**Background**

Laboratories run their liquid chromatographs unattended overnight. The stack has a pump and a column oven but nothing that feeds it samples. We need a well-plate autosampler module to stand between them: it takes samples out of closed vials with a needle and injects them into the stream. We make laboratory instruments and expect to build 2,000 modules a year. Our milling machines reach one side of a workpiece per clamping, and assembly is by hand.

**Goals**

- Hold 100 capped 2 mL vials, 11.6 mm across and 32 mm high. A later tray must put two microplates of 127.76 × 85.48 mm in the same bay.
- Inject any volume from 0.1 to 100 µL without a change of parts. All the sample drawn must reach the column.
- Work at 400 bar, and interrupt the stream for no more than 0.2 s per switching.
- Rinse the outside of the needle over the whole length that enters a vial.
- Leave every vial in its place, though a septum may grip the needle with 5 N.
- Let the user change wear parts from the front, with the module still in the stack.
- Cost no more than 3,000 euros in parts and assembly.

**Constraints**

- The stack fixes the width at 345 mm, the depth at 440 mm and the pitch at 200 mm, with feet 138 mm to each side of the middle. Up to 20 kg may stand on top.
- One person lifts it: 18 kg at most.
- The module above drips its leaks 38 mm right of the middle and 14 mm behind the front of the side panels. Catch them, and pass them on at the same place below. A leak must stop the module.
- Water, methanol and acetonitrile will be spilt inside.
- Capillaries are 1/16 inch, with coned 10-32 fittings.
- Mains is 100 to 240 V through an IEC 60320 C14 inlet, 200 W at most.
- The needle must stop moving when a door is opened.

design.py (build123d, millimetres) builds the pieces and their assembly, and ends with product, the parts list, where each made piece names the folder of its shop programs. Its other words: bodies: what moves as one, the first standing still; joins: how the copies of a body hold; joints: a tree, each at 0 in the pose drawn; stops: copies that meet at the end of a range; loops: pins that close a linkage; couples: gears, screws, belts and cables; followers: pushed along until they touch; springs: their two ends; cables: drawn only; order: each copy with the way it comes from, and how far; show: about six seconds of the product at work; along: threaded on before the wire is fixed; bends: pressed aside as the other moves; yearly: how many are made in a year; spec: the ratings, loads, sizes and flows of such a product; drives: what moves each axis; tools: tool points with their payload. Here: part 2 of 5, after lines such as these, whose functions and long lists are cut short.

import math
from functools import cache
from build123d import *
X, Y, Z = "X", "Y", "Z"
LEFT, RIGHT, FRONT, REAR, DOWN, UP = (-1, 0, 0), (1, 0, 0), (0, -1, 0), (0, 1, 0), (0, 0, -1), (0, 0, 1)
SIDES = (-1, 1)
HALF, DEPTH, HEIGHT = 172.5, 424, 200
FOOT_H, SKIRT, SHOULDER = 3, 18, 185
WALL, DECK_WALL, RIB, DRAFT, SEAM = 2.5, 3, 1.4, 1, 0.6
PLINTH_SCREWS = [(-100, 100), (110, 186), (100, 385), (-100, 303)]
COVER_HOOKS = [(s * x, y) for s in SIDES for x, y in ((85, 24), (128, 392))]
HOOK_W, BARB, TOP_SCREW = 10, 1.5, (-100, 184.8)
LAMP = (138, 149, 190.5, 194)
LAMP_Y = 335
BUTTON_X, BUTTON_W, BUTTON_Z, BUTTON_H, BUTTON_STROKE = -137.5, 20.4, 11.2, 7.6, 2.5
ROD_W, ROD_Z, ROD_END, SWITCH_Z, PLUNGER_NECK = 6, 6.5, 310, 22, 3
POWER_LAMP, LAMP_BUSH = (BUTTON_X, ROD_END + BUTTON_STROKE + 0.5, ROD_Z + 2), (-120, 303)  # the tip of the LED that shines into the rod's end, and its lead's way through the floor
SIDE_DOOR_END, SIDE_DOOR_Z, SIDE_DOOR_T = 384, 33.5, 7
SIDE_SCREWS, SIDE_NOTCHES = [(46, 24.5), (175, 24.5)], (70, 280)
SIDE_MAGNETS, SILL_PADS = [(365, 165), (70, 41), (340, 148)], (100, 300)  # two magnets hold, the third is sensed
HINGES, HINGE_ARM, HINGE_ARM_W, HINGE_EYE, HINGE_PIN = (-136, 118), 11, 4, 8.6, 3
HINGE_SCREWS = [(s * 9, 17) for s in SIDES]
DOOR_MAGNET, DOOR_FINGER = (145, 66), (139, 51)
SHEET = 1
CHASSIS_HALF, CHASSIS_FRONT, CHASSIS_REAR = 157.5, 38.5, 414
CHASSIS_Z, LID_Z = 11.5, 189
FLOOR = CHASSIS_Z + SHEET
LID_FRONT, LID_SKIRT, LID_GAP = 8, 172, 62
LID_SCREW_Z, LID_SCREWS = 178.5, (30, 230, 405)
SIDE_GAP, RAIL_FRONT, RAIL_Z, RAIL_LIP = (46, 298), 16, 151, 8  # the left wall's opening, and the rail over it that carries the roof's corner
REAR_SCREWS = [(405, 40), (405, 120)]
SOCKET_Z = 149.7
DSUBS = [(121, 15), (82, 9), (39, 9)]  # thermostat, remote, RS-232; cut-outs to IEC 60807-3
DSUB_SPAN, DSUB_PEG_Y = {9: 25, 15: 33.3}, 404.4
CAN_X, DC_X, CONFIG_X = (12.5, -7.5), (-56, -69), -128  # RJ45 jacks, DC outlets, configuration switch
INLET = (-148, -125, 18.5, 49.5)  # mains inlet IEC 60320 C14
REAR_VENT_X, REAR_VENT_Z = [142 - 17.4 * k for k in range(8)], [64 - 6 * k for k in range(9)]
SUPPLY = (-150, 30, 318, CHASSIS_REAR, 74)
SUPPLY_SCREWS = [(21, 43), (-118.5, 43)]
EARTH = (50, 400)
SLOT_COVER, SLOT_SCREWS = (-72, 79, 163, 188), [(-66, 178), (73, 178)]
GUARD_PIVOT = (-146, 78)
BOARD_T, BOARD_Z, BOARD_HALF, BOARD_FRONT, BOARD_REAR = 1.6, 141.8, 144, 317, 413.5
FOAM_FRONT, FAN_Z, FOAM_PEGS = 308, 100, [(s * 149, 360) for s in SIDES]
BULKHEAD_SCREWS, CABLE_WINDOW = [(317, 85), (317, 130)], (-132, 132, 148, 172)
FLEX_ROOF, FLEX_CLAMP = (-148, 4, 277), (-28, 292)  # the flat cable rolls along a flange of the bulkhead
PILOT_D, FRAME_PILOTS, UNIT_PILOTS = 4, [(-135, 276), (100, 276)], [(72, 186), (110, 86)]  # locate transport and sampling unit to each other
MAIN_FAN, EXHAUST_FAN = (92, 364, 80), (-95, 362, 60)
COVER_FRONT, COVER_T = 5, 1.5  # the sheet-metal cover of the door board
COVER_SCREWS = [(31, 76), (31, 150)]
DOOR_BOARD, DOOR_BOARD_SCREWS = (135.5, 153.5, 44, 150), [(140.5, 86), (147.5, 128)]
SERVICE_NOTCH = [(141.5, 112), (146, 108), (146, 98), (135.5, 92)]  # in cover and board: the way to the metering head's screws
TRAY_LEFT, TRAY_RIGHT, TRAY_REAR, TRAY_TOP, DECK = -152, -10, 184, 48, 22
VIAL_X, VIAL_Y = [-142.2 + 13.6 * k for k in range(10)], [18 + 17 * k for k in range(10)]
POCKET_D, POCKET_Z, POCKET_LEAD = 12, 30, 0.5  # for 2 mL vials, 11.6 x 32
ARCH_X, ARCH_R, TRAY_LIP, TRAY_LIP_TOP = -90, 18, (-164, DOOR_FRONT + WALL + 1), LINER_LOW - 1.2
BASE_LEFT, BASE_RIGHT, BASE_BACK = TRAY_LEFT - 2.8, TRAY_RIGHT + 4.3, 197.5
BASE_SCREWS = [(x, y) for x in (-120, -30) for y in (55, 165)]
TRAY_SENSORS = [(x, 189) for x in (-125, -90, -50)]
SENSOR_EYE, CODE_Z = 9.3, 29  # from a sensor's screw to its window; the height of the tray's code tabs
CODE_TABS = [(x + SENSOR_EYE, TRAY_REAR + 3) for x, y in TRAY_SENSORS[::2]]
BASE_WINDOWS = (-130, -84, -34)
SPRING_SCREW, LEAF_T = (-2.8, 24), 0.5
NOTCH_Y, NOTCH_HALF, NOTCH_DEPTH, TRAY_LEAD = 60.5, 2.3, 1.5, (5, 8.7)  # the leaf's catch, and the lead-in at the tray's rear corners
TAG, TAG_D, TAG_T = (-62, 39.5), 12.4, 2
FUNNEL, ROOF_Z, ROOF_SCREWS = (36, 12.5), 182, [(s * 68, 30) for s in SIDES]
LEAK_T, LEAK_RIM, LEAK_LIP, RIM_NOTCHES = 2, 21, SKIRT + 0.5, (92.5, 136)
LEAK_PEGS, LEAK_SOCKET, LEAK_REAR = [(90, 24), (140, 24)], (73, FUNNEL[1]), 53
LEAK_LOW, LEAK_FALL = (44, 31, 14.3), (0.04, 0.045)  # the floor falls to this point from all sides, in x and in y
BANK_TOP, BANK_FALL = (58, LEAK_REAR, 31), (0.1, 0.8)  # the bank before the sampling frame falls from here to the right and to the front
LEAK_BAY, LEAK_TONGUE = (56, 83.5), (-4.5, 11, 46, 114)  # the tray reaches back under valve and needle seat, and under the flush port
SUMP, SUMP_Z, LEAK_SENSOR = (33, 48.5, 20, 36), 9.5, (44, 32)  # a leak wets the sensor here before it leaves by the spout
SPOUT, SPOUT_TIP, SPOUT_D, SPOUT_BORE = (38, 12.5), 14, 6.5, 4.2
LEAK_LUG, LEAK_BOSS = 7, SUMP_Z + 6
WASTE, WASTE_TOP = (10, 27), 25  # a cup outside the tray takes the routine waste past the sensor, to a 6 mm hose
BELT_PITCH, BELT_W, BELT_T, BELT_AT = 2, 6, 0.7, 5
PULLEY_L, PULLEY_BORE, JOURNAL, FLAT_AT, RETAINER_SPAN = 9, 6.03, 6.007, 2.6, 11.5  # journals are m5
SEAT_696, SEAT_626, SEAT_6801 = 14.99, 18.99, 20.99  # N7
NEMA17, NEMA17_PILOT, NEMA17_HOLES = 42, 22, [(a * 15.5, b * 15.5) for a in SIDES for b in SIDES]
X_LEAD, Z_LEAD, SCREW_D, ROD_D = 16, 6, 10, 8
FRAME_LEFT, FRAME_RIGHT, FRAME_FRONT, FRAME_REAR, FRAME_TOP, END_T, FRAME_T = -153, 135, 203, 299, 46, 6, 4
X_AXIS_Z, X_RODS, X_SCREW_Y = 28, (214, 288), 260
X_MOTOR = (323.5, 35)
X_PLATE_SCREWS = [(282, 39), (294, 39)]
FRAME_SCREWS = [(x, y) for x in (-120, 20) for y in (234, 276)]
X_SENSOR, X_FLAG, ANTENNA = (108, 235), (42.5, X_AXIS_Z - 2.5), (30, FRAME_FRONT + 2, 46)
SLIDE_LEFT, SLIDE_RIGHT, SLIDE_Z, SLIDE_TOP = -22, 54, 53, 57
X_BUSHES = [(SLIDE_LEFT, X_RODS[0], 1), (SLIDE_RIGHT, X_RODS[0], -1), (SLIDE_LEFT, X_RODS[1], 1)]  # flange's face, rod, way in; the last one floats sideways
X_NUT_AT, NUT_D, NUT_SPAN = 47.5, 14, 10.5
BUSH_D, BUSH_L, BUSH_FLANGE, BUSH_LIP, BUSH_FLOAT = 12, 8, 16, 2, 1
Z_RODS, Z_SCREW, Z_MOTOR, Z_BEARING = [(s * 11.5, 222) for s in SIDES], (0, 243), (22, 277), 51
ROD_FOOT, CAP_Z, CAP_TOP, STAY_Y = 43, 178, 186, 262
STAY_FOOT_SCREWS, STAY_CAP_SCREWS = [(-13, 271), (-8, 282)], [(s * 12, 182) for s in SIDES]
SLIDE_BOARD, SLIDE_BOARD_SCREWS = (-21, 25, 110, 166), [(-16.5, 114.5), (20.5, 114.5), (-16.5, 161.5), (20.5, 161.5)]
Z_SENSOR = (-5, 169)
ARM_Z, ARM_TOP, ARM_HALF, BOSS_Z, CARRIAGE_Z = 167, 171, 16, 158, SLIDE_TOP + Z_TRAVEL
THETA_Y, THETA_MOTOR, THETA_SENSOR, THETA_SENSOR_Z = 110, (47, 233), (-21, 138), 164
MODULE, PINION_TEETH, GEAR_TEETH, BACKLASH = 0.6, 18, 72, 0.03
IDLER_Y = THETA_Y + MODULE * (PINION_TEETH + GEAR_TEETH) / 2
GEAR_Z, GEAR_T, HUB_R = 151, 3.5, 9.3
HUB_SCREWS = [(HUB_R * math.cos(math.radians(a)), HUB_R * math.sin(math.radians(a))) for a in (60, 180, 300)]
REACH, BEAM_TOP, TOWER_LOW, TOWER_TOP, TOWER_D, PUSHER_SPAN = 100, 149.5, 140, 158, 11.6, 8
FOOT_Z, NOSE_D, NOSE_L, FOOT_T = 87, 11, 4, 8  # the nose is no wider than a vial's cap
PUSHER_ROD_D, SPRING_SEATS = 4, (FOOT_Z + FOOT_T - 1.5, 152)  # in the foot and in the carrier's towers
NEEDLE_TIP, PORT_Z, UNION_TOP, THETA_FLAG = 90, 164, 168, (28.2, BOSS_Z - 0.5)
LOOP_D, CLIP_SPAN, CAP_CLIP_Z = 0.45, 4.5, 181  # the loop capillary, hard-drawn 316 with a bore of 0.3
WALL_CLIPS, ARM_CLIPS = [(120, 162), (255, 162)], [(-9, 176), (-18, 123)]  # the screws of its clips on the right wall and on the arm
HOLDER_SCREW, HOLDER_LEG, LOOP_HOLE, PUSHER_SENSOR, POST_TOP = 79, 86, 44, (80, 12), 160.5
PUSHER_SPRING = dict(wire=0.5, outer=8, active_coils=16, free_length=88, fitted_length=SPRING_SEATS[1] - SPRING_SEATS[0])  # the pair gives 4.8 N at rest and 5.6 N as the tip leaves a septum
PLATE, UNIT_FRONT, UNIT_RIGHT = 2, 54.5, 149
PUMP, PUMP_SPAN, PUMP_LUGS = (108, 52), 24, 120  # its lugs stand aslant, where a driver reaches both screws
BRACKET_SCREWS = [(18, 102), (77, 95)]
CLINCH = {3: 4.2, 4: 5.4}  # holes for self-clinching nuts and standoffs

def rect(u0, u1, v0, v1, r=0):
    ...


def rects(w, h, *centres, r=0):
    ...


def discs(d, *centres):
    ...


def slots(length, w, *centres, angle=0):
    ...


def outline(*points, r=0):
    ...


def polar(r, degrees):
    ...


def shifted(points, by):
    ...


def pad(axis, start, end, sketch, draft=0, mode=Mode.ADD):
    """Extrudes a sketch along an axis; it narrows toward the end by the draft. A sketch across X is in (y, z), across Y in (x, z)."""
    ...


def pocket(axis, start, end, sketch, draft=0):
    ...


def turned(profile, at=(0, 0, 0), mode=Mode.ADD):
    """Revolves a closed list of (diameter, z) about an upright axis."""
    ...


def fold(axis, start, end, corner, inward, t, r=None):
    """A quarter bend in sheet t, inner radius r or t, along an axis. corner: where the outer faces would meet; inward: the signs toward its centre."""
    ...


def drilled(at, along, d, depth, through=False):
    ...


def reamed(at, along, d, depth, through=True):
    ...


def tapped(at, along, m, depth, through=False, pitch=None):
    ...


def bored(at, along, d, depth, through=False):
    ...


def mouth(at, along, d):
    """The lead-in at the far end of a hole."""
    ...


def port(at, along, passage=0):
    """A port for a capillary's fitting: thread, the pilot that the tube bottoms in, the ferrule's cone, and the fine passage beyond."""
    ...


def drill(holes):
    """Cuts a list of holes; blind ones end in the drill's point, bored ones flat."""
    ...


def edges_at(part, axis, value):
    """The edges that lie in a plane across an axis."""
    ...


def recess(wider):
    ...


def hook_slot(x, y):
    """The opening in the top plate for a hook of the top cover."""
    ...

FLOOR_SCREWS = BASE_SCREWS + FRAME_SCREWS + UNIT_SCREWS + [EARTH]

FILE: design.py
def make_chassis():
    flat, inner, knee = CHASSIS_HALF - 2 * SHEET, CHASSIS_HALF - SHEET, CHASSIS_Z + 2 * SHEET
    with BuildPart() as chassis:
        pad(Z, CHASSIS_Z, FLOOR, rect(-flat, flat, CHASSIS_FRONT, CHASSIS_REAR))
        walls = {1: rect(4, CHASSIS_FRONT, 58, LID_Z) + rect(CHASSIS_FRONT, CHASSIS_REAR, knee, LID_Z),
                 -1: rect(CHASSIS_FRONT, SIDE_GAP[1], knee, SIDE_GAP[0]) + rect(SIDE_GAP[1], CHASSIS_REAR, knee, LID_Z) + rect(RAIL_FRONT, SIDE_GAP[1], RAIL_Z + 2 * SHEET, LID_Z)}
        for s in SIDES:
            fold(Y, CHASSIS_FRONT, CHASSIS_REAR, (s * CHASSIS_HALF, CHASSIS_Z), (-s, 1), SHEET)
            pad(X, s * inner, s * CHASSIS_HALF, walls[s] - discs(3.4, *REAR_SCREWS, *BULKHEAD_SCREWS, *[(y, LID_SCREW_Z) for y in LID_SCREWS]))
        fold(Y, RAIL_FRONT, SIDE_GAP[1] - 6, (-inner, RAIL_Z), (-1, 1), SHEET)
        pad(Z, RAIL_Z, RAIL_Z + SHEET, rect(-inner - RAIL_LIP, -inner - 2 * SHEET, RAIL_FRONT, SIDE_GAP[1] - 6))
        pocket(X, inner, CHASSIS_HALF, discs(3.4, *COVER_SCREWS) + discs(CLINCH[3], *WALL_CLIPS) + slots(15, 3.2, *[(112 + 16 * k, 29) for k in range(18)], angle=90))
        pocket(X, -inner, -CHASSIS_HALF, discs(CLINCH[3], *SIDE_SCREWS) + discs(16, SIDE_MAGNETS[2]))
        pocket(Z, CHASSIS_Z, FLOOR, rect(BUTTON_X - 4, BUTTON_X + 4, ROD_END - 5, ROD_END + BUTTON_STROKE + 1))
        pocket(Z, CHASSIS_Z, FLOOR, slots(15, 3.2, *[(x, 328 + 7 * k) for x in (-140, -120, -100) for k in range(4)]))  # the supply's air leaves here
        pocket(Z, CHASSIS_Z, FLOOR, discs(8, *BRACKET_SCREWS) + discs(CLINCH[3], *PLINTH_SCREWS) + discs(CLINCH[4], *FLOOR_SCREWS) + discs(PILOT_D, *FRAME_PILOTS, *UNIT_PILOTS) + discs(5, LAMP_BUSH))
    return chassis.part


def make_rear_panel():
    inner, back = CHASSIS_HALF - SHEET, CHASSIS_REAR + SHEET
    with BuildPart() as panel:
        with BuildSketch(Plane.XZ.offset(-back)):
            add(rect(-inner + 2 * SHEET, inner - 2 * SHEET, FLOOR, LID_Z))
            vents = [(x, z) for x in REAR_VENT_X for z in REAR_VENT_Z if abs(x - SUPPLY_SCREWS[0][0]) > 5 or abs(z - SUPPLY_SCREWS[0][1]) > 5]
            vents += [(x, z) for x in (39, 23, 7) for z in (75, 120)] + [(x, z) for x in (39, 7) for z in (80, 115)]
            openings = [slots(15, 3.2, *vents), slots(15, 3.2, *[(x, 151) for x in (63.5, 58.5, -20.5, -25.5)], angle=90), rect(*INLET), rects(7, 7, (147, 72)),
                        rects(17, 15, *[(x, SOCKET_Z + 0.8) for x in CAN_X]), rects(10.5, 12, *[(x, SOCKET_Z - 0.6) for x in DC_X]), rects(24, 8, (CONFIG_X, SOCKET_Z - 2.6)),
                        discs(4.5, (-44, SOCKET_Z - 1), *SUPPLY_SCREWS), rects(13, 6, *[(s * 141, 165) for s in SIDES]), rect(SLOT_COVER[0] + 12, SLOT_COVER[1] - 12, SLOT_COVER[2] + 2, SLOT_COVER[3] - 3)]
            for x, pins in DSUBS:
                openings += [rects(DSUB_SPAN[pins] - 6, 11, (x, SOCKET_Z)), discs(3.2, *[(x + s * DSUB_SPAN[pins] / 2, SOCKET_Z) for s in SIDES])]
            add(openings + [discs(CLINCH[3], *SLOT_SCREWS, GUARD_PIVOT), discs(3.2, TOP_SCREW)], mode=Mode.SUBTRACT)
        extrude(amount=SHEET)
        for s in SIDES:
            fold(Z, 16, 168, (s * inner, back), (-s, -1), SHEET)
            pad(X, s * inner, s * (inner - SHEET), rect(398, back - 2 * SHEET, 16, 168) - discs(CLINCH[3], *REAR_SCREWS))
    return panel.part


def make_bulkhead():
    """Shields the electronics from the sample bay. The slide's flat cable rolls along under its top flange."""
    inner, front = CHASSIS_HALF - SHEET, FOAM_FRONT - SHEET
    flat, low, high, top = inner - 2 * SHEET, 72, 168, LID_Z - 0.5
    with BuildPart() as wall:
        face = outline((-flat, FLOOR), (82, FLOOR), (82, low), (flat, low), (flat, high), (148, high), (148, top - 2 * SHEET), (-148, top - 2 * SHEET), (-148, high), (-flat, high))
        pad(Y, front, FOAM_FRONT, face - rect(*CABLE_WINDOW, 4) - rect(BUTTON_X - 5, BUTTON_X + 5, 0, SWITCH_Z + 6))
        fold(X, *FLEX_ROOF[:2], (FOAM_FRONT, top), (-1, -1), SHEET)
        pad(Z, top, top - SHEET, rect(*FLEX_ROOF, front - SHEET))
        for s in SIDES:
            fold(Z, low, high, (s * inner, front), (-s, 1), SHEET)
            pad(X, s * inner, s * (inner - SHEET), rect(front + 2 * SHEET, 324, low, high) - discs(CLINCH[3], *BULKHEAD_SCREWS))
    return wall.part


def make_top_plate():
    inner, lid = CHASSIS_HALF - SHEET, LID_Z + SHEET
    flat, front = inner - 2 * SHEET, LID_FRONT + 2 * SHEET
    with BuildPart() as plate:
        with BuildSketch(Plane.XY.offset(LID_Z)):
            add(rect(-flat, flat, front, CHASSIS_REAR + SHEET))
            add([rect(-LID_GAP, LID_GAP, 0, 40), discs(3.4, *ROOF_SCREWS), rects(8, 20, (TOP_SCREW[0], CHASSIS_REAR)), rects(7, 9, (LAMP[0] + 2.3, LAMP_Y - 1)), *[hook_slot(x, y) for x, y in COVER_HOOKS]], mode=Mode.SUBTRACT)
            add(discs(CLINCH[3], *[(h + x, y) for h in HINGES for x, y in HINGE_SCREWS]), mode=Mode.SUBTRACT)
        extrude(amount=SHEET)
        for s in SIDES:
            fold(Y, front + 6, CHASSIS_REAR - 2, (s * inner, lid), (-s, -1), SHEET)
            pad(X, s * inner, s * (inner - SHEET), rect(front + 6, CHASSIS_REAR - 2, LID_SKIRT, lid - 2 * SHEET) - discs(CLINCH[3], *[(y, LID_SCREW_Z) for y in LID_SCREWS]))
            fold(X, s * 75, s * (flat - 5), (LID_FRONT, lid), (1, -1), SHEET)
            pad(Y, LID_FRONT, LID_FRONT + SHEET, rect(s * 75, s * (flat - 5), 178, lid - 2 * SHEET))
    return plate.part


def make_slot_cover():
    with BuildPart() as cover:
        pad(Y, CHASSIS_REAR + SHEET, CHASSIS_REAR + 2 * SHEET, rect(*SLOT_COVER, 2) - discs(3.4, *SLOT_SCREWS))
    return cover.part


def make_inlet_guard():
    """Safety lever above the mains inlet."""
    x, z = GUARD_PIVOT
    with BuildPart() as guard:
        pad(Y, CHASSIS_REAR + SHEET, CHASSIS_REAR + 2 * SHEET, outline((x + 12, z + 8), (x - 7, z + 8), (x - 7, z - 20), (x - 11, z - 50), (x - 3, z - 50), (x - 3, z - 27), (x + 12, z - 27), r=2) - discs(3.4, GUARD_PIVOT))
    return guard.part


def make_sensor_cover():
    """Hides the door board at the right of the fluid bay. It is of aluminium, so that the door magnet's field gets through."""
    t, right, left, lid = COVER_T, CHASSIS_HALF - SHEET, 128, 91
    with BuildPart() as cover:
        face = outline((left + 2 * t, 37), (right - 2 * t, 37), (right - 2 * t, 161), (SERVICE_NOTCH[0][0], 161), *SERVICE_NOTCH, (left + 2 * t, lid))
        pad(Y, COVER_FRONT, COVER_FRONT + t, face - discs(CLINCH[3], *DOOR_BOARD_SCREWS) - rects(10, 14, (DOOR_FINGER[0], 53)) - discs(7, DOOR_MAGNET) - slots(11, 3, (147.5, 82), (147.5, 142), angle=90))
        fold(Z, 60, 161, (right, COVER_FRONT), (-1, 1), t)
        pad(X, right, right - t, rect(COVER_FRONT + 2 * t, 37, 60, 161) - discs(CLINCH[3], *COVER_SCREWS))
        fold(Z, 37, lid - 2 * t, (left, COVER_FRONT), (1, 1), t)
        pad(X, left, left + t, rect(COVER_FRONT + 2 * t, 37, 37, lid - 2 * t) - rects(2.5, 8, (17, 37), (27, 37)))
        fold(Y, 20, 37, (left, lid), (1, -1), t)
        pad(Z, lid, lid - t, rect(left + 2 * t, 148, 20, 37))
    return cover.part


def lower_foam_rooms():
    """Plan and height of the rooms for the supply, the X motor, the main fan's air, the power rod and the earth lead."""
    x0, x1, y0, y1, high = SUPPLY
    return ((rect(x0 - 1.2, x1 + 1.2, y0 - 1.2, DEPTH), high), (rect(84, HALF, 300, 350), 64), (rect(40, 146, 356, DEPTH), 68), (rects(16, 24, (BUTTON_X, y0 - 10)), 32),
            (rect(x1, 42, EARTH[1] - 3, EARTH[1] + 3), 22))


def make_lower_foam():
    """Expanded polypropylene: it beds supply, fans and main board, and leads the air."""
    top, y0, high = BOARD_Z + BOARD_T, SUPPLY[2], SUPPLY[4]
    with BuildPart() as foam:
        pad(Z, FLOOR, top, rect(-156, 156, 326, 396) + rect(-151, 151, FOAM_FRONT, BOARD_REAR), DRAFT)
        pad(Z, top, top + 5, discs(5, *FOAM_PEGS), 3 * DRAFT)
        for room, height in lower_foam_rooms():
            pocket(Z, FLOOR, height, room, DRAFT)
        pocket(Z, top, BOARD_Z, rect(-BOARD_HALF - 0.1, BOARD_HALF + 0.1, BOARD_FRONT - 0.1, DEPTH))
        pocket(Z, BOARD_Z, BOARD_Z - 8, rect(-BOARD_HALF + 3, BOARD_HALF - 3, BOARD_FRONT + 3, BOARD_REAR - 6), DRAFT)
        for (x, y, size), low in ((MAIN_FAN, 68), (EXHAUST_FAN, high)):
            pocket(Z, BOARD_Z - 8, FAN_Z, rects(size + 0.3, size + 0.3, (x, y)), DRAFT)
            pocket(Z, FAN_Z, low, discs(size - 4, (x, y)), DRAFT)
            pocket(Z, top, FAN_Z + 12, rect(x - 5, x + 5, 300, y - size / 2 + 2), DRAFT)  # way for the fan's lead
        pocket(Z, top, high, rect(-36, -14, 300, y0 + 16), DRAFT)  # way for the supply's lead
    return foam.part


def upper_foam_rooms():
    """Plan, height and draft of the room over the board, the way for its cables, the niche of its Hall switch, and the holes for the lower foam's pegs."""
    return ((rect(-BOARD_HALF + 2, BOARD_HALF - 1, BOARD_FRONT + 1, DEPTH), 174, DRAFT), (rect(*CABLE_WINDOW[:2], 300, BOARD_FRONT + 4), CABLE_WINDOW[3], DRAFT),
            (rects(12, 14, (-BOARD_HALF, SIDE_MAGNETS[2][0])), 156, DRAFT), (discs(5.1, *FOAM_PEGS), BOARD_Z + BOARD_T + 6, 3 * DRAFT))


def make_upper_foam():
    low = BOARD_Z + BOARD_T
    with BuildPart() as foam:
        pad(Z, low, LID_Z, rect(-156.3, 156.3, 326, 397.8) + rect(-152, 152, FOAM_FRONT + 1, 330), 1.5)
        for room, height, draft in upper_foam_rooms():
            pocket(Z, low, height, room, draft)
        pocket(Z, LID_Z, 174, rects(8, 10, (LAMP[0] + 2.3, LAMP_Y - 1)), DRAFT)
        pocket(Z, LID_Z, LID_Z - 5, rects(16, 12, *COVER_HOOKS[1::2]), DRAFT)
    return foam.part


# ---------------------------------------------------------------- tray and leak parts
def base_side_window():
    return rect(160, 182, 62, 73, 1.5)


def make_tray_base():
    under, left, right, back = DECK - WALL, BASE_LEFT, BASE_RIGHT, BASE_BACK
    with BuildPart() as base:
        pad(Z, FLOOR, DECK, rect(left, right, CHASSIS_FRONT + 2, back, 2), DRAFT)
        pocket(Z, FLOOR, under, rect(left + WALL, right - WALL, 0, back - WALL, 1) + rect(left - 5, right + 5, 0, CHASSIS_FRONT + 5), DRAFT)
        pad(Z, under, DECK, rect(left + 0.2, SPRING_SCREW[0] + 4.4, 1, CHASSIS_FRONT + 5))
        pad(Z, under, SKIRT, rect(left + 0.2, -66, 1, 3))
        pad(Z, under, FLOOR, discs(14, *BASE_SCREWS), DRAFT)
        pocket(Z, DECK, FLOOR + WALL, discs(9.4, *BASE_SCREWS), DRAFT)
        pocket(Z, FLOOR, DECK, discs(4.5, *BASE_SCREWS))
        pad(Z, under, FLOOR + 0.5, discs(6.4, *TRAY_SENSORS, SPRING_SCREW), DRAFT)
        pocket(Z, DECK, FLOOR + 0.5, discs(2.3, *TRAY_SENSORS, SPRING_SCREW))
        pad(Z, DECK, DECK + 12, rect(left + 0.2, TRAY_LEFT - 0.2, 4, back - 2), DRAFT)  # the rail that the tray is sprung against
        pad(Z, DECK, 68, rect(left + 0.2, TRAY_RIGHT + 3.8, back - 3.6, back - 0.2), DRAFT * 0.7)
        pad(Z, DECK, 80, rect(TRAY_RIGHT + 0.4, TRAY_RIGHT + 3.8, 70, back - 1), DRAFT * 0.7)  # the right wall: round at its front, raised at its rear
        pocket(X, TRAY_RIGHT, right, outline((60, 74), (129, 74), (136, 81), (60, 81)) + base_side_window())
        fillet(min(edges_at(base, Z, 74), key=lambda e: e.center().Y), 6)
        pad(Z, DECK, DECK + 10, rects(2, 11, *[(x, TRAY_REAR + 5.5) for x in (-140, -25)]), DRAFT)  # rear stops
        pocket(Y, back + 1, back - 4, rects(22, 11, *[(x, 57) for x in BASE_WINDOWS], r=1.5))
    return base.part


def tray_plan(inset, front):
    """With a notch for the leaf in its right side, and a lead-in at each rear corner."""
    left, right, rear = TRAY_LEFT + inset, TRAY_RIGHT - inset, TRAY_REAR - inset
    mouth_half, floor_half = NOTCH_HALF + 0.41 * inset, NOTCH_HALF - NOTCH_DEPTH + 0.41 * inset
    notch = [(right, NOTCH_Y - mouth_half), (right - NOTCH_DEPTH, NOTCH_Y - floor_half), (right - NOTCH_DEPTH, NOTCH_Y + floor_half), (right, NOTCH_Y + mouth_half)]
    across, along = TRAY_LEAD[0] - 0.42 * inset, TRAY_LEAD[1] - 0.73 * inset
    return outline((left, front), (right, front), *notch, (right, rear - along), (right - across, rear), (left + across, rear), (left, rear - along))


def make_tray():
    """For 100 vials."""
    t, (left, lip), lip_top = 2, TRAY_LIP, TRAY_LIP_TOP
    pockets = [(x, y) for x in VIAL_X for y in VIAL_Y]
    with BuildPart() as tray:
        pad(Z, DECK, TRAY_TOP, tray_plan(0, 1.2), DRAFT / 2)
        pad(Z, DECK, lip_top, rect(left, TRAY_RIGHT - 0.1, lip, 3.5, 1.5), DRAFT / 2)
        pocket(Z, DECK, TRAY_TOP - t, tray_plan(t, 3.7), DRAFT / 2)
        pocket(Z, DECK, lip_top - t, rect(left + t, TRAY_RIGHT - t, lip + t, 1.2, 1), DRAFT / 2)
        pocket(Z, DECK, SIDE_DOOR_Z, rect(left - 2, 0.6 - CHASSIS_HALF, -0.5, 5), DRAFT)  # clears the left panel
        pad(Z, CODE_Z, CODE_Z + t, rects(7, 9, *CODE_TABS))
        pad(Y, TRAY_REAR - 1, TRAY_REAR + TAG_T, discs(TAG_D + 3, TAG))  # holds the radio tag
        pocket(Y, TRAY_REAR + TAG_T, TRAY_REAR, discs(TAG_D - 0.25, TAG))
        pad(Z, lip_top, 70, rect(left + 0.3, TRAY_RIGHT - 0.4, 1, 3.3), DRAFT / 2)
        pocket(Y, lip - 1, lip + t + 1, discs(2 * ARCH_R, (ARCH_X, DECK + 1)) + rect(ARCH_X - ARCH_R, ARCH_X + ARCH_R, 0, DECK + 1))  # finger recess
        pad(Z, TRAY_TOP - t, POCKET_Z - 1.5, rects(TRAY_RIGHT - TRAY_LEFT - 2.4, 9, *[((TRAY_LEFT + TRAY_RIGHT) / 2, y) for y in VIAL_Y]), DRAFT / 2)
        with Locations(*[(x, y, POCKET_Z - 1.5) for x, y in pockets]):
            Cone(POCKET_D / 2 + 1, POCKET_D / 2 + 1.2, TRAY_TOP - t - POCKET_Z + 1.5, align=(Align.CENTER, Align.CENTER, Align.MIN))
        with Locations(*[(x, y, POCKET_Z) for x, y in pockets]):
            Cone(POCKET_D / 2 - 0.1, POCKET_D / 2 + 0.1, TRAY_TOP - POCKET_Z, align=(Align.CENTER, Align.CENTER, Align.MIN), mode=Mode.SUBTRACT)
        with Locations(*[(x, y, TRAY_TOP) for x, y in pockets]):
            Cone(POCKET_D / 2, POCKET_D / 2 + POCKET_LEAD, 2 * POCKET_LEAD, align=(Align.CENTER, Align.CENTER, Align.MAX), mode=Mode.SUBTRACT)
    return tray.part


def leaf_line():
    """The middle of the tray spring's blade from above, about its screw: root, kink, knee, nose and tail."""
    root, nose = TRAY_RIGHT + 2 - SPRING_SCREW[0], (TRAY_RIGHT - NOTCH_HALF + 0.35 - SPRING_SCREW[0], NOTCH_Y + 0.05 - SPRING_SCREW[1])
    return [(root, -6), (root, 9), (nose[0] + 2.8, nose[1] - 2.8), nose, (nose[0] + 3.2, nose[1] + 3.2)]

def make_tray_spring():
    t, r, blade = LEAF_T, 4 * LEAF_T, leaf_line()[0][0] - LEAF_T / 2
    with BuildSketch(mode=Mode.PRIVATE) as plan:
        with BuildLine():
            FilletPolyline(*leaf_line(), radius=r + t / 2)
        trace(line_width=t)
    with BuildPart() as spring:
        pad(Z, 0, t, rect(blade + r + t, 4, -6, 6) - discs(3.2))
        fold(Y, -6, 6, (blade, 0), (1, 1), t, r)
        pad(X, blade, blade + t, rect(-6, 6, r + t, 11))
        pad(Z, 3, 11, plan.sketch)
    return spring.part


def make_leak_roof():
    """The floor of the top cover's recess: it leads the drips of the module above to the funnel."""
    with BuildPart() as roof:
        pad(Z, ROOF_Z, ROOF_Z + WALL, rect(-72, 72, 0.5, 44, 2) - discs(18, FUNNEL))
        pad(Z, ROOF_Z + WALL, LID_Z, discs(6, *ROOF_SCREWS), DRAFT)
        pocket(Z, LID_Z, ROOF_Z, discs(2.3, *ROOF_SCREWS))
    return roof.part


def make_funnel():
    with BuildPart() as funnel:
        turned([(21.5, WALL), (21.5, WALL + 1), (16.4, WALL + 1), (15, 0.3), (4.6, -8), (4.2, -17), (6.3, -17), (6.7, -9), (17.7, -0.4), (17.7, WALL)])
    return funnel.part


def leak_plan(inset=0):
    i, (bay_right, bay_rear), (x0, x1, y0, y1) = inset, LEAK_BAY, LEAK_TONGUE
    right = CHASSIS_HALF - 2 - i
    corners = [(3 + i, 3 + i), (right, 3 + i), (right, LEAK_REAR - i), (bay_right - i, LEAK_REAR - i), (bay_right - i, bay_rear - i), (x1 - i, bay_rear - i), (x1 - i, y1 - i), (x0 + i, y1 - i), (x0 + i, y0 + i), (3 + i, y0 + i)]
    return outline(*corners, r=1)


def leak_floor(x, y):
    return LEAK_LOW[2] + LEAK_FALL[0] * abs(x - LEAK_LOW[0]) + LEAK_FALL[1] * abs(y - LEAK_LOW[1])


def cut_at_leak_floor(depth):
    for a in SIDES:
        for b in SIDES:
            split(bisect_by=Plane(Vector(LEAK_LOW) - (0, 0, depth), z_dir=(a * LEAK_FALL[0], b * LEAK_FALL[1], 1)))


def leak_pan(depth):
    """The room in the pan and its sump, grown by so much into their walls. It keeps clear of the recess, and of the flat between spout and socket."""
    low = SUMP_Z - depth
    with BuildPart(mode=Mode.PRIVATE) as pan:
        pad(Z, LEAK_RIM, FLOOR - 1, leak_plan(LEAK_T - depth), DRAFT)
        cut_at_leak_floor(depth)
        pad(Z, LEAK_RIM, low, rect(SUMP[0] - depth, SUMP[1] + depth, SUMP[2] - depth, SUMP[3] + depth), DRAFT)
        pocket(Z, low, LEAK_RIM, recess(3.6 + LEAK_T - depth), DRAFT)
        pocket(Z, low, LEAK_RIM, Pos(51, 27) * Rot(0, 0, -28) * rect(depth, 16 - depth, -30, -depth), DRAFT)
    return pan.part


def leak_bank(depth):
    """The bank, shrunk by so much into its walls; it is open toward the sampling frame."""
    with BuildPart(mode=Mode.PRIVATE) as bank:
        pad(Z, FLOOR, BANK_TOP[2] + 1, rect(LEAK_BAY[0] - LEAK_T - 0.2 + depth, CHASSIS_HALF - 3 - depth, 26, LEAK_REAR - 0.1 + depth), DRAFT)
        split(bisect_by=Plane(BANK_TOP, z_dir=(BANK_FALL[0], -BANK_FALL[1], 1)).offset(-depth), keep=Keep.BOTTOM)
        cut_at_leak_floor(LEAK_T / 2 + depth)
    return bank.part


WASTE_CUP = [(SPOUT_BORE, 8), (6, 8), (6.3, 13), (11.8, 17.5), (12.2, LEAK_RIM), (12, WASTE_TOP), (8.4, WASTE_TOP), (8.1, LEAK_LIP), (SPOUT_BORE + 0.2, 14.5)]
LEAK_TUBE_FOOT = leak_floor(*LEAK_SOCKET) + 2


def make_leak_tray():
    t, rim, (spout_x, spout_z), sill = LEAK_T, LEAK_RIM, SPOUT, leak_floor(*LEAK_SOCKET)
    boss = (LEAK_SENSOR[0] + LEAK_LUG, LEAK_SENSOR[1])
    lip = rect(3.2, CHASSIS_HALF - 2.2, 0.4, 44) - recess(0.4) + rects(7, 7, (WASTE[0], WASTE[1] + 7.8))
    with BuildPart() as tray:
        add(leak_pan(t))
        pad(Z, rim, LEAK_LIP, lip, DRAFT)  # it covers the plinth's wall
        pocket(Z, LEAK_LIP, LEAK_LIP + 1, rects(7, 4, *[(x, 0.5) for x in RIM_NOTCHES]))
        pad(Z, rim - 1, FLOOR, rect(10, 50, 76, 77.4) + rect(-2, 8, 104, 105.4), DRAFT)
        for peg in LEAK_PEGS:
            pad(Z, leak_floor(*peg), FLOOR, discs(5.4, peg), DRAFT)
        pad(Z, FLOOR, FLOOR - 5, discs(3.8, *LEAK_PEGS), DRAFT / 2)
        pad(Y, SUMP[3] - 2, SPOUT_TIP, discs(SPOUT_D + 0.3, SPOUT), DRAFT / 2)
        pad(Y, SUMP[3] - 2, 26, rect(spout_x - 1, spout_x + 1, spout_z, LEAK_LIP + 1), DRAFT / 2)
        pad(Z, LEAK_BOSS, SUMP_Z - 1.5, discs(5.4, boss), DRAFT)
        add(leak_pan(0), mode=Mode.SUBTRACT)
        pocket(Y, SPOUT_TIP, SUMP[3] - 2, discs(SPOUT_BORE + 0.3, SPOUT), DRAFT / 2)
        pad(Z, LEAK_LOW[2] - 0.5, LEAK_BOSS, discs(4.8, boss), DRAFT)
        pocket(Z, LEAK_BOSS, SUMP_Z - 0.3, discs(1.7, boss))
        add(leak_bank(0))
        add(leak_bank(t), mode=Mode.SUBTRACT)
        pad(Z, sill - 1, 61, discs(15.6, LEAK_SOCKET), DRAFT * 0.6)  # holds the corrugated tube
        pocket(Z, 61, sill, discs(11.9, LEAK_SOCKET), DRAFT * 0.6)
        pocket(Z, 61, rim, rects(7.5, 10, (LEAK_SOCKET[0], LEAK_SOCKET[1] - 6)), DRAFT)
        pocket(Z, 61, sill, rects(6, 8, (LEAK_SOCKET[0], LEAK_SOCKET[1] + 7)), DRAFT * 0.6)
        pad(Z, sill, LEAK_TUBE_FOOT, rects(1.4, 9, (LEAK_SOCKET[0], LEAK_SOCKET[1] - 1.5)))  # the tube stands on this, clear of the floor
        turned(WASTE_CUP, (*WASTE, 0))
    return tray.part


# ---------------------------------------------------------------- pieces that the drives share
# A drive's own frame: z = 0 is the outer face of its fixed bearing, +z points to the pulley, and the shaft's flat faces +x.
def tip_diameter(teeth):
    return teeth * BELT_PITCH / math.pi - 0.5


def pulley_teeth(teeth):
    return discs(tip_diameter(teeth)) - discs(1.25, *[polar(tip_diameter(teeth) / 2 - 0.15, 360 * k / teeth) for k in range(teeth)])


def flatted(d, flat):
    return discs(d) - rect(flat, d, -d, d)


def pulley(teeth):
    """Of aluminium, so that the nut's clamp through its hub lasts."""
    tip, top = tip_diameter(teeth), BELT_AT + BELT_W + 0.5
    with BuildPart() as wheel:
        pad(Z, BELT_AT - 0.5, top, pulley_teeth(teeth))
        pad(Z, BELT_AT - 1.5, BELT_AT - 0.5, discs(tip + 3.5))
        pad(Z, BELT_AT - 1.5, 0, discs(8.8))
        pocket(Z, top, PULLEY_L, discs(14.5))
        pocket(Z, 0, PULLEY_L, flatted(PULLEY_BORE, FLAT_AT + 0.01))
    return wheel.part


def make_retainer():
    with BuildPart() as retainer:
        pad(Z, 0, SHEET, outline((-15, -3.5), (-6, -9.5), (6, -9.5), (15, -3.5), (15, 3.5), (6, 9.5), (-6, 9.5), (-15, 3.5), r=2) - discs(12) - discs(3.4, *[(s * RETAINER_SPAN, 0) for s in SIDES]))
    return retainer.part


def journal(length):
    """A shaft's end from its shoulder: bearing seat, pulley seat, relief and M5 thread."""
    return [(JOURNAL, -length), (JOURNAL, 6.9), (JOURNAL - 0.6, 7.2), (3.8, 7.2), (3.8, 8.7), (5, 8.7), (5, 15.4), (3.8, 16), (0, 16)]


JOURNAL_THREAD, FLAT_FROM = dict(male=True, d=5, pitch=0.8, start=16, end=8.7), -0.3


def journal_flat():
    pocket(Z, FLAT_FROM, PULLEY_L, rect(FLAT_AT, 10, -10, 10))


def fixed_bearing_holes(at, inward, span, depth=END_T, retained=True):
    """The seat of a 696 bearing, the way through behind it, and the threads for its retainer."""
    screws = [tapped(tuple(a + s * RETAINER_SPAN * k for a, k in zip(at, span)), inward, 3, depth, True) for s in SIDES]
    return [drilled(at, inward, 12, depth, True), bored(at, inward, SEAT_696, 5)] + screws * retained


def motor_slots(at, angle):
    """The face of a NEMA 17 motor, with 1 mm each way to tension the belt."""
    return slots(NEMA17_PILOT + 2.6, NEMA17_PILOT + 0.6, at, angle=angle) + slots(5.4, 3.4, *shifted(NEMA17_HOLES, at), angle=angle)


def pilot_holes(places, play):
    """A round hole for the first pilot pin, and a slot in line with it for the second."""
    (x0, y0), (x1, y1) = places
    return discs(PILOT_D + play, places[0]) + slots(PILOT_D + play + 1.5, PILOT_D + play, places[1], angle=math.degrees(math.atan2(y1 - y0, x1 - x0)))


def gear_outline(teeth):
    """Involute teeth of 20 degrees, the first on +x."""
    pitch, pressure = MODULE * teeth / 2, math.radians(20)
    base, tip, root = pitch * math.cos(pressure), pitch + MODULE, pitch - 1.25 * MODULE
    involute = lambda r: math.tan(math.acos(min(base / r, 1))) - math.acos(min(base / r, 1))
    half = lambda r: math.degrees((math.pi * MODULE / 2 - BACKLASH) / (2 * pitch) + involute(pitch) - involute(r))
    start = max(base, root)
    radii = (start, (start + tip) / 2, tip)
    with BuildSketch(mode=Mode.PRIVATE) as gear:
        with BuildLine():
            for k in range(teeth):
                a, b = 360 * k / teeth, 360 * (k + 1) / teeth
                for s in SIDES:
                    ThreePointArc(*[polar(r, a + s * half(r)) for r in radii])
                    if root < base:
                        Line(polar(root, a + s * half(base)), polar(base, a + s * half(base)))
                Line(polar(tip, a - half(tip)), polar(tip, a + half(tip)))
                Line(polar(root, a + half(start)), polar(root, b - half(start)))
        make_face()
    return gear.sketch


def rod_profile(d, length, lead=0.5):
    return [(0, 0), (d - 2 * lead, 0), (d, lead), (d, length - lead), (d - 2 * lead, length), (0, length)]


def lathe_piece(profile, holes=()):
    with BuildPart() as piece:
        turned(profile)
        if holes:
            drill(holes)
    return piece.part


X_ROD = rod_profile(ROD_D, FRAME_RIGHT - FRAME_LEFT)
FRAME_WALLS = [(FRAME_LEFT - 0.6, FRAME_LEFT + END_T + 0.15), (FRAME_RIGHT - END_T - 0.15, FRAME_RIGHT + 0.9)]
FRAME_END_HOLES = (fixed_bearing_holes((FRAME_RIGHT, X_SCREW_Y, X_AXIS_Z), LEFT, REAR, END_T + 0.3) + [reamed((FRAME_RIGHT, y, X_AXIS_Z), LEFT, ROD_D + 0.02, END_T + 0.3) for y in X_RODS]
                   + [tapped((FRAME_RIGHT, y, z), LEFT, 3, END_T + 0.3, True) for y, z in X_PLATE_SCREWS] + [drilled((FRAME_RIGHT, X_SENSOR[1], 21), LEFT, 5, END_T + 0.3, True)])
FRAME_JIG_HOLES = ([reamed((FRAME_WALLS[0][0], y, X_AXIS_Z), RIGHT, ROD_D + 0.02, END_T + 1) for y in X_RODS] + [reamed((FRAME_WALLS[0][0], X_SCREW_Y, X_AXIS_Z), RIGHT, SEAT_696, END_T + 1)]
                   + [tapped((FRAME_RIGHT - END_T / 2, y, FRAME_TOP), DOWN, 3, FRAME_TOP - X_AXIS_Z - 2, True) for y in X_RODS] + [tapped((*X_SENSOR, 18.5), DOWN, 3, 6, True)])


@cache
def frame_casting():
    top, x0, x1 = FLOOR + FRAME_T, FRAME_WALLS[0][0], FRAME_WALLS[1][1]
    with BuildPart() as frame:
        pad(Z, FLOOR, top, rect(x0, x1, FRAME_FRONT, FRAME_REAR), DRAFT)
        for left, right in FRAME_WALLS:
            pad(Z, FLOOR, FRAME_TOP, rect(left, right, FRAME_FRONT, FRAME_REAR), DRAFT)
        pad(Z, FLOOR, top + 1, rect(x0, x1, FRAME_FRONT, FRAME_FRONT + 4) + rect(x0, x1, FRAME_REAR - 4, FRAME_REAR), DRAFT)
        pad(Z, top, 18.5, discs(8, X_SENSOR), 2 * DRAFT)
        pocket(Z, FRAME_TOP, X_AXIS_Z - 5.5, rects(12, 11.4, (FRAME_LEFT + 3, X_SCREW_Y)), DRAFT)  # lets the screw in from above
        pocket(Z, top, FLOOR, discs(4.8, *FRAME_SCREWS) + pilot_holes(FRAME_PILOTS, 0.36), 2 * DRAFT)
    return frame.part


def make_transport_frame():
    with BuildPart() as frame:
        add(frame_casting())
        pocket(X, FRAME_RIGHT, FRAME_RIGHT + 2, rect(FRAME_FRONT - 1, FRAME_REAR + 1, 0, FRAME_TOP + 1))
        drill(FRAME_END_HOLES + FRAME_JIG_HOLES)
    return frame.part


def make_x_rod():
    return lathe_piece(X_ROD)


def make_x_motor_plate():
    y, z = X_MOTOR
    with BuildPart() as plate:
        shape = outline((277, FLOOR + 1.5), (y + 23, FLOOR + 1.5), (y + 23, z + 21), (y - 23, z + 21), (y - 31, FRAME_TOP), (277, FRAME_TOP), r=3)
        pad(X, FRAME_RIGHT, FRAME_RIGHT + PLATE, shape - motor_slots(X_MOTOR, 0) - discs(3.4, *X_PLATE_SCREWS))
    return plate.part


NUT_LUG = (X_NUT_AT - 5.6, X_NUT_AT + 0.9)
SLIDE_UNDER_HOLES = fixed_bearing_holes((*Z_SCREW, Z_BEARING), UP, REAR)
SLIDE_TOP_HOLES = [reamed((x, y, SLIDE_TOP), DOWN, ROD_D - 0.03, SLIDE_TOP - ROD_FOOT, False) for x, y in Z_RODS] + [tapped((x, y, SLIDE_TOP), DOWN, 3, SLIDE_TOP - SLIDE_Z, True) for x, y in STAY_FOOT_SCREWS]
SLIDE_NUT_HOLES = [bored((X_NUT_AT, X_SCREW_Y, X_AXIS_Z), LEFT, NUT_D + 0.1, 6, True)] + [tapped((X_NUT_AT, X_SCREW_Y + s * NUT_SPAN, X_AXIS_Z), LEFT, 3, 6, True) for s in SIDES]
BUSH_FACES = [(x + way * BUSH_LIP, y, X_AXIS_Z) for x, y, way in X_BUSHES]
SLIDE_BUSH_HOLES = [reamed(BUSH_FACES[0], RIGHT, BUSH_D, BUSH_FACES[1][0] - BUSH_FACES[0][0] + 1), reamed(BUSH_FACES[2], RIGHT, BUSH_D, BUSH_L)]
SLIDE_BUSH_MOUTH = [mouth(BUSH_FACES[1], LEFT, BUSH_D)]


@cache
def slide_casting():
    low = X_AXIS_Z - 9
    with BuildPart() as slide:
        pad(Z, SLIDE_Z, SLIDE_TOP, rect(SLIDE_LEFT, SLIDE_RIGHT, FRAME_FRONT + 1, FRAME_REAR), 2 * DRAFT)
        for x, y, way in X_BUSHES:
            pad(Z, SLIDE_Z, low, rect(x + way * (BUSH_LIP - 0.9), x + way * (BUSH_L + 0.2), y - 9.8, y + 9.8), DRAFT)
        pad(Z, SLIDE_Z, low, rect(*NUT_LUG, X_SCREW_Y - 15.5, X_SCREW_Y + 15.5), DRAFT)
        pad(Z, SLIDE_Z, 39, rect(SLIDE_LEFT + 1, SLIDE_LEFT + 4, X_RODS[0], X_RODS[1]) + rect(SLIDE_LEFT + 1, Z_RODS[0][0] - 4.6, X_RODS[0], Z_RODS[0][1] + 4) + rect(SLIDE_LEFT + 2, SLIDE_RIGHT - 2, ANTENNA[1], ANTENNA[1] + 3), DRAFT)
        pad(Z, SLIDE_Z, X_FLAG[1], rect(X_FLAG[0] - 2.1, X_FLAG[0] + 2.1, X_RODS[0] + 12, X_SCREW_Y - 14), DRAFT)  # flag for the home sensor
        pad(Z, SLIDE_Z, ROD_FOOT, discs(13.5, *Z_RODS), DRAFT)
        pad(Z, SLIDE_Z, Z_BEARING, slots(32, 21, Z_SCREW, angle=90), 2 * DRAFT)
        pocket(Z, SLIDE_TOP, ROD_FOOT, discs(7.4, *Z_RODS), 2 * DRAFT)
        pocket(Z, Z_BEARING, SLIDE_TOP, discs(11, Z_SCREW), 3 * DRAFT)
        pocket(Z, SLIDE_TOP, SLIDE_Z, motor_slots(Z_MOTOR, 90), 2 * DRAFT)
    return slide.part


def make_x_slide():
    with BuildPart() as slide:
        add(slide_casting())
        pocket(X, X_NUT_AT, X_NUT_AT + 2, rect(X_SCREW_Y - 17, X_SCREW_Y + 17, 0, X_AXIS_Z + 10))
        for x, y, way in X_BUSHES:
            pocket(X, x + way * BUSH_LIP, x, rect(y - 12, y + 12, 0, X_AXIS_Z + 10))
        drill(SLIDE_TOP_HOLES + SLIDE_UNDER_HOLES + SLIDE_NUT_HOLES + SLIDE_BUSH_HOLES + SLIDE_BUSH_MOUTH)
    return slide.part


def bush_profile(bore):
    """A flanged bush to ISO 2795; z = 0 is the flange's outer face."""
    return [(bore, 0), (BUSH_FLANGE, 0), (BUSH_FLANGE, BUSH_LIP), (BUSH_D + 0.03, BUSH_LIP), (BUSH_D + 0.03, BUSH_L - 0.4), (BUSH_D - 0.77, BUSH_L), (bore, BUSH_L)]


def slider_slot():
    return slots(ROD_D + 0.04 + BUSH_FLOAT, ROD_D + 0.04)


def make_x_slider():
    """Rides on the rear rod and only carries weight: its bore is a level slot, so that the front rod alone guides the slide."""
    with BuildPart() as slider:
        turned(bush_profile(7))
        pocket(Z, 0, BUSH_L, slider_slot())
    return slider.part


# ---------------------------------------------------------------- Z axis
Z_ROD = rod_profile(ROD_D, CAP_TOP - ROD_FOOT)
CAP_HOLES = fixed_bearing_holes((*Z_SCREW, CAP_TOP), DOWN, RIGHT, CAP_TOP - CAP_Z, False) + [reamed((x, y, CAP_TOP), DOWN, ROD_D + 0.02, CAP_TOP - CAP_Z) for x, y in Z_RODS]
CAP_EDGE_HOLES = [tapped((x, STAY_Y, z), FRONT, 3, 7) for x, z in STAY_CAP_SCREWS] + [tapped((x, 213, (CAP_Z + CAP_TOP) / 2), REAR, 3, 7, True) for x, y in Z_RODS]
CAP_CLIP_HOLES = [tapped((0, STAY_Y, CAP_CLIP_Z), FRONT, 3, 7), tapped((0, 213, CAP_CLIP_Z), REAR, 3, 7)]


def make_z_rod():
    return lathe_piece(Z_ROD)


def cap_plan():
    return rect(-20, 20, 213, STAY_Y, 4)


def make_column_cap():
    with BuildPart() as cap:
        pad(Z, CAP_Z, CAP_TOP, cap_plan())
        drill(CAP_HOLES + CAP_EDGE_HOLES + CAP_CLIP_HOLES)
    return cap.part


def make_column_stay():
    left, right = SLIDE_LEFT, -2
    with BuildPart() as stay:
        pad(Z, SLIDE_TOP, SLIDE_TOP + PLATE, rect(left, right, STAY_Y + 2 * PLATE, 288) - discs(3.4, *STAY_FOOT_SCREWS))
        fold(X, left, right, (STAY_Y, SLIDE_TOP), (1, 1), PLATE)
        upright = outline((left, SLIDE_TOP + 2 * PLATE), (right, SLIDE_TOP + 2 * PLATE), (right, 107), (26, 107), (26, 168), (20, 174), (20, CAP_TOP), (left, CAP_TOP))
        pad(Y, STAY_Y, STAY_Y + PLATE, upright - discs(3.4, *STAY_CAP_SCREWS, (0, CAP_CLIP_Z)) - discs(CLINCH[3], *SLIDE_BOARD_SCREWS, Z_SENSOR))
    return stay.part


CARRIAGE_LOW, CARRIAGE_TOP = CARRIAGE_Z + BUSH_LIP, CAP_Z - BUSH_LIP
ARM_TOP_HOLES = ([reamed((x, y, CARRIAGE_TOP), DOWN, BUSH_D, CARRIAGE_TOP - CARRIAGE_LOW) for x, y in Z_RODS]
                 + [bored((0, THETA_Y, ARM_TOP), DOWN, 18, ARM_TOP - BOSS_Z, True), bored((0, THETA_Y, ARM_TOP), DOWN, SEAT_6801, 5)]
                 + fixed_bearing_holes((0, IDLER_Y, ARM_TOP), DOWN, RIGHT, ARM_TOP - BOSS_Z, False)
                 + [bored((*Z_SCREW, ARM_TOP), DOWN, NUT_D + 0.1, ARM_TOP - ARM_Z, True)]
                 + [tapped((x, y, ARM_TOP), DOWN, 3, ARM_TOP - ARM_Z, True) for x, y in shifted([(s * NUT_SPAN, 0) for s in SIDES], Z_SCREW) + ARM_CLIPS]
                 + [tapped((*THETA_SENSOR, ARM_TOP), DOWN, 3, ARM_TOP - THETA_SENSOR_Z, True)])
ARM_UNDER_HOLES = [bored((0, THETA_Y, BOSS_Z), UP, SEAT_6801, 5), bored((0, IDLER_Y, BOSS_Z), UP, SEAT_696, 5)] + [mouth((x, y, CARRIAGE_LOW), UP, BUSH_D) for x, y in Z_RODS]


@cache
def arm_casting():
    mx, my = THETA_MOTOR
    with BuildPart() as arm:
        deck = outline((-ARM_HALF, THETA_Y), (ARM_HALF, THETA_Y), (ARM_HALF, 203), (25, my - 22), (mx + 21, my - 22), (mx + 21, my + 21), (SLIDE_LEFT, my + 21), (SLIDE_LEFT, 208), (-ARM_HALF, 202),
                       (-ARM_HALF, 152), (-26, 144), (-26, 122), (-ARM_HALF, 116))
        pad(Z, ARM_Z, ARM_TOP, deck + discs(2 * ARM_HALF, (0, THETA_Y)), 2 * DRAFT)
        pad(Z, ARM_Z, BOSS_Z, discs(27, (0, THETA_Y)) + discs(21, (0, IDLER_Y)) + rect(-1.5, 1.5, THETA_Y, IDLER_Y), 1.5 * DRAFT)
        pad(Z, ARM_Z, THETA_SENSOR_Z, discs(7.4, THETA_SENSOR), 2 * DRAFT)
        pad(Z, ARM_Z, BOSS_Z + 1, rect(-14, 14, THETA_Y + 1, THETA_Y + 9), 1.5 * DRAFT)
        with BuildPart(mode=Mode.PRIVATE) as ribs:
            pad(Z, ARM_Z, 135, rects(3.4, 104, *[(s * (ARM_HALF - 2), THETA_Y + 56) for s in SIDES]), DRAFT)
            pocket(X, -30, 30, outline((100, BOSS_Z + 1), (166, BOSS_Z + 1), (212, 138), (230, 138), (230, 120), (100, 120)))
        add(ribs.part)
        pad(Z, ARM_Z, CARRIAGE_LOW, discs(18, *Z_RODS), DRAFT)
        pad(Z, ARM_Z, CARRIAGE_TOP, discs(18, *Z_RODS), 2 * DRAFT)
        pad(Z, ARM_Z, 137, rect(Z_RODS[0][0], Z_RODS[1][0], Z_RODS[0][1] - 1.7, Z_RODS[0][1] + 1.7), DRAFT)
        pocket(Z, CARRIAGE_LOW, ARM_Z, discs(11.1, *Z_RODS), 1.4 * DRAFT)
        pocket(Z, CARRIAGE_TOP, ARM_Z, discs(10.03, *Z_RODS), 2.5 * DRAFT)
        for y, seat, way in ((THETA_Y, 21, 18), (IDLER_Y, 15, 12)):
            pocket(Z, ARM_TOP, ARM_TOP - 4.6, discs(seat - 0.8, (0, y)), 3 * DRAFT)
            pocket(Z, BOSS_Z, BOSS_Z + 4.6, discs(seat - 0.8, (0, y)), 3 * DRAFT)
            pocket(Z, ARM_TOP - 4.6, BOSS_Z + 4.6, discs(way - 0.8, (0, y)), 3 * DRAFT)
        pocket(Z, ARM_TOP, ARM_Z, motor_slots(THETA_MOTOR, 90) + discs(NUT_D - 0.7, Z_SCREW) + slots(14, 7, (-4, 190), angle=90), 2 * DRAFT)
    return arm.part


def make_z_arm():
    with BuildPart() as arm:
        add(arm_casting())
        drill(ARM_TOP_HOLES + ARM_UNDER_HOLES)
    return arm.part


# ---------------------------------------------------------------- theta axis and needle carrier (x runs from the axis to the needle)
FLANGE_Z = GEAR_Z + GEAR_T
THETA_SHAFT = [(6, -5.5), (9.4, -5.5), (9.97, -5.2), (9.97, 0), (25.4, 0), (26, 0.3), (26, 3), (14.5, 3), (14.5, 3.5), (12.01, 3.5), (12.01, 16.8), (10.6, 16.8), (10.6, 18.8), (12, 18.8), (12, 24.8), (10.6, 25.5), (6, 25.5)]
THETA_THREAD = dict(male=True, d=12, pitch=1, start=25.5, end=18.8)
THETA_SHAFT_HOLES = [tapped((x, y, 0), UP, 3, 3, True) for x, y in HUB_SCREWS]
SPACER_L = ARM_TOP - BOSS_Z - 10  # between the inner rings of a pair of bearings, so that the nut doesn't load their balls
THETA_SPACER = [(12.1, 0), (14.5, 0), (14.5, SPACER_L), (12.1, SPACER_L)]
PINION_SPACER = [(6.1, 0), (8.5, 0), (8.5, SPACER_L), (6.1, SPACER_L)]
PINION_Z = (-20.5, -14)
IDLER_SHAFT = [(0, PINION_Z[0]), (MODULE * (PINION_TEETH + 2), PINION_Z[0]), (MODULE * (PINION_TEETH + 2), PINION_Z[1]), (8.5, PINION_Z[1]), (8.5, -13)] + journal(13)
ROD_SHOULDER, PUSHER_ROD_L = SPRING_SEATS[0] - FOOT_Z - NOSE_L, TOWER_TOP - FOOT_Z - NOSE_L  # from its lower end to the shoulder that the foot lies against, and to the clip
PUSHER_ROD = [(0, 0), (2.4, 0), (3, 0.3), (3, ROD_SHOULDER), (PUSHER_ROD_D, ROD_SHOULDER),
              *[(d, PUSHER_ROD_L + z) for d, z in ((PUSHER_ROD_D, 0), (3.2, 0), (3.2, 0.7), (PUSHER_ROD_D, 0.7), (PUSHER_ROD_D, 2.2), (PUSHER_ROD_D - 0.6, 2.5), (0, 2.5))]]
PUSHER_RODS = [(REACH, s * PUSHER_SPAN) for s in SIDES]


def make_theta_shaft():
    """Hollow for the loop and the pusher's lead; z = 0 is the face that the gear is screwed to."""
    return lathe_piece(THETA_SHAFT, THETA_SHAFT_HOLES)


def make_theta_spacer():
    return lathe_piece(THETA_SPACER)


def make_pinion_spacer():
    return lathe_piece(PINION_SPACER)


def make_theta_gear():
    with BuildPart() as gear:
        pad(Z, 0, GEAR_T, gear_outline(GEAR_TEETH) - discs(10.05) - discs(3.3, *HUB_SCREWS))
        pocket(Z, 0, 1, discs(37) - discs(28))
    return gear.part


def make_theta_pinion():
    with BuildPart() as pinion:
        turned(IDLER_SHAFT)
        pocket(Z, *PINION_Z, discs(16) - gear_outline(PINION_TEETH))
        journal_flat()
    return pinion.part


CARRIER_HOLES = [reamed((x, y, TOWER_TOP), DOWN, PUSHER_ROD_D + 0.03, TOWER_TOP - SPRING_SEATS[1]) for x, y in PUSHER_RODS] + [drilled((REACH, 0, TOWER_TOP), DOWN, 1.65, TOWER_TOP - BEAM_TOP + WALL, True)]  # the last steadies the needle


@cache
def carrier_moulding():
    under = BEAM_TOP - WALL
    plan = lambda t: discs(28 - 2 * t) + outline((0, t - 12), (REACH - 3, t - 10), (REACH - 3, 10 - t), (0, 12 - t))
    with BuildPart() as carrier:
        pad(Z, under, BEAM_TOP, plan(0) + slots(2 * PUSHER_SPAN + TOWER_D + 0.4, TOWER_D + 0.4, (REACH, 0), angle=90) + discs(8, PUSHER_SENSOR))
        pad(Z, under, 139, plan(0.1), DRAFT)
        pocket(Z, 139, under, plan(1.9) + rect(REACH - 4, REACH, -8.1, 8.1), DRAFT)
        pocket(Z, 139, TOWER_LOW, rect(REACH - 7, REACH, -12, 12))  # clears the pusher's crossbar
        pocket(Z, 139, under + 0.5, discs(7, *HUB_SCREWS), DRAFT)
        pad(Z, BEAM_TOP, GEAR_Z, discs(26))
        pad(Z, under, TOWER_LOW, discs(TOWER_D, *PUSHER_RODS), DRAFT)
        pad(Z, BEAM_TOP, SPRING_SEATS[1] + 2, discs(TOWER_D, *PUSHER_RODS), DRAFT)
        pad(Z, BEAM_TOP, TOWER_TOP, discs(8.2, *PUSHER_RODS), DRAFT)
        pad(Z, BEAM_TOP, TOWER_TOP, rect(REACH - 2, REACH + 2, -5.5, 5.5), DRAFT)
        pad(Z, BEAM_TOP, THETA_FLAG[1], rects(6.4, 3.4, (THETA_FLAG[0], 0)), DRAFT)  # flag for the home sensor
        pad(Z, BEAM_TOP, POST_TOP, discs(6.6, PUSHER_SENSOR), DRAFT)
        pocket(Z, POST_TOP, BEAM_TOP + 1, discs(2.4, PUSHER_SENSOR), DRAFT * 0.6)
        pad(Z, under, 141, discs(6.4, (HOLDER_SCREW, 0)), DRAFT)
        pocket(Z, BEAM_TOP, 141, discs(2.3, (HOLDER_SCREW, 0)))
        pocket(Z, TOWER_LOW, SPRING_SEATS[1], discs(PUSHER_SPRING["outer"] + 0.7, *PUSHER_RODS), DRAFT * 0.7)
        pocket(Z, TOWER_TOP, under, discs(PUSHER_ROD_D - 0.3, *PUSHER_RODS))
        pocket(Z, TOWER_TOP, under, discs(1.4, (REACH, 0)))
        pocket(Z, GEAR_Z, GEAR_Z - 2.2, discs(10.05))
        pocket(Z, GEAR_Z - 2.2, under, discs(6) + discs(6, (LOOP_HOLE, 0)))
        pocket(Z, BEAM_TOP, under, discs(6, (LOOP_HOLE, 0)))
        pocket(Z, GEAR_Z, under, discs(3.3, *HUB_SCREWS))
    return carrier.part


def make_needle_carrier():
    with BuildPart() as carrier:
        add(carrier_moulding())
        drill(CARRIER_HOLES)
    return carrier.part


def make_pusher_rod():
    return lathe_piece(PUSHER_ROD)


def make_pusher_foot():
    """Its round nose bears on one cap only, and drops between the neighbours where a vial is missing; z = 0 is the sole."""
    rods = shifted(PUSHER_RODS, (-REACH, 0))
    with BuildPart() as foot:
        pad(Z, FOOT_T, NOSE_L, slots(2 * PUSHER_SPAN + 10.4, 10.4, angle=90), DRAFT)
        pad(Z, FOOT_T, 0, discs(NOSE_D), DRAFT)
        pocket(Z, NOSE_L, FOOT_T, discs(3.08, *rods))
        pocket(Z, FOOT_T, SPRING_SEATS[0] - FOOT_Z, discs(PUSHER_SPRING["outer"] + 0.4, *rods))
        turned([(0, 0), (7.2, 0), (7, 4.5), (2.4, FOOT_T - 1.5), (2.4, FOOT_T), (0, FOOT_T)], mode=Mode.SUBTRACT)
    return foot.part


def make_needle_holder():
    t, leg, half = PLATE, HOLDER_LEG, 5
    with BuildPart() as holder:
        pad(Z, BEAM_TOP, BEAM_TOP + t, rect(HOLDER_SCREW - 6, leg - t, -half, half) - discs(3.2, (HOLDER_SCREW, 0)))
        fold(Y, -half, half, (leg + t, BEAM_TOP), (-1, 1), t)
        pad(X, leg, leg + t, rect(-half, half, BEAM_TOP + 2 * t, TOWER_TOP - t))
        fold(Y, -half, half, (leg, TOWER_TOP + t), (1, -1), t)
        pad(Z, TOWER_TOP, TOWER_TOP + t, rect(leg + 2 * t, REACH - 6, -half, half) + rect(REACH - 6, REACH + 4, -4, 4) - discs(3.4, (REACH, 0)))  # clears the needle's weld
    return holder.part


UNION_X, UNION_Z, NEEDLE_TOP = (REACH - 12.5, REACH + 2.5), TOWER_TOP + PLATE, PORT_Z - 0.4
UNION_HOLES = port((UNION_X[0], 0, PORT_Z), RIGHT, 1.8) + [drilled((REACH, 0, UNION_Z), UP, 1.6, NEEDLE_TOP - UNION_Z)]


def make_needle_union():
    """Joins loop and needle at a right angle, and takes the lock's thrust on its back."""
    with BuildPart() as union:
        pad(X, *UNION_X, rect(-4, 4, UNION_Z, UNION_TOP))
        drill(UNION_HOLES)
    return union.part


# ---------------------------------------------------------------- sampling unit: frame, seat, flush port, needle lock
PUMP_SCREWS = shifted([polar(s * PUMP_SPAN, PUMP_LUGS) for s in SIDES], PUMP)
WALL_HOLES, WALL_WINDOW = [(53, 88), (58, 88)], (73, 88, 35, 55)  # the two holes stand clear of the bend
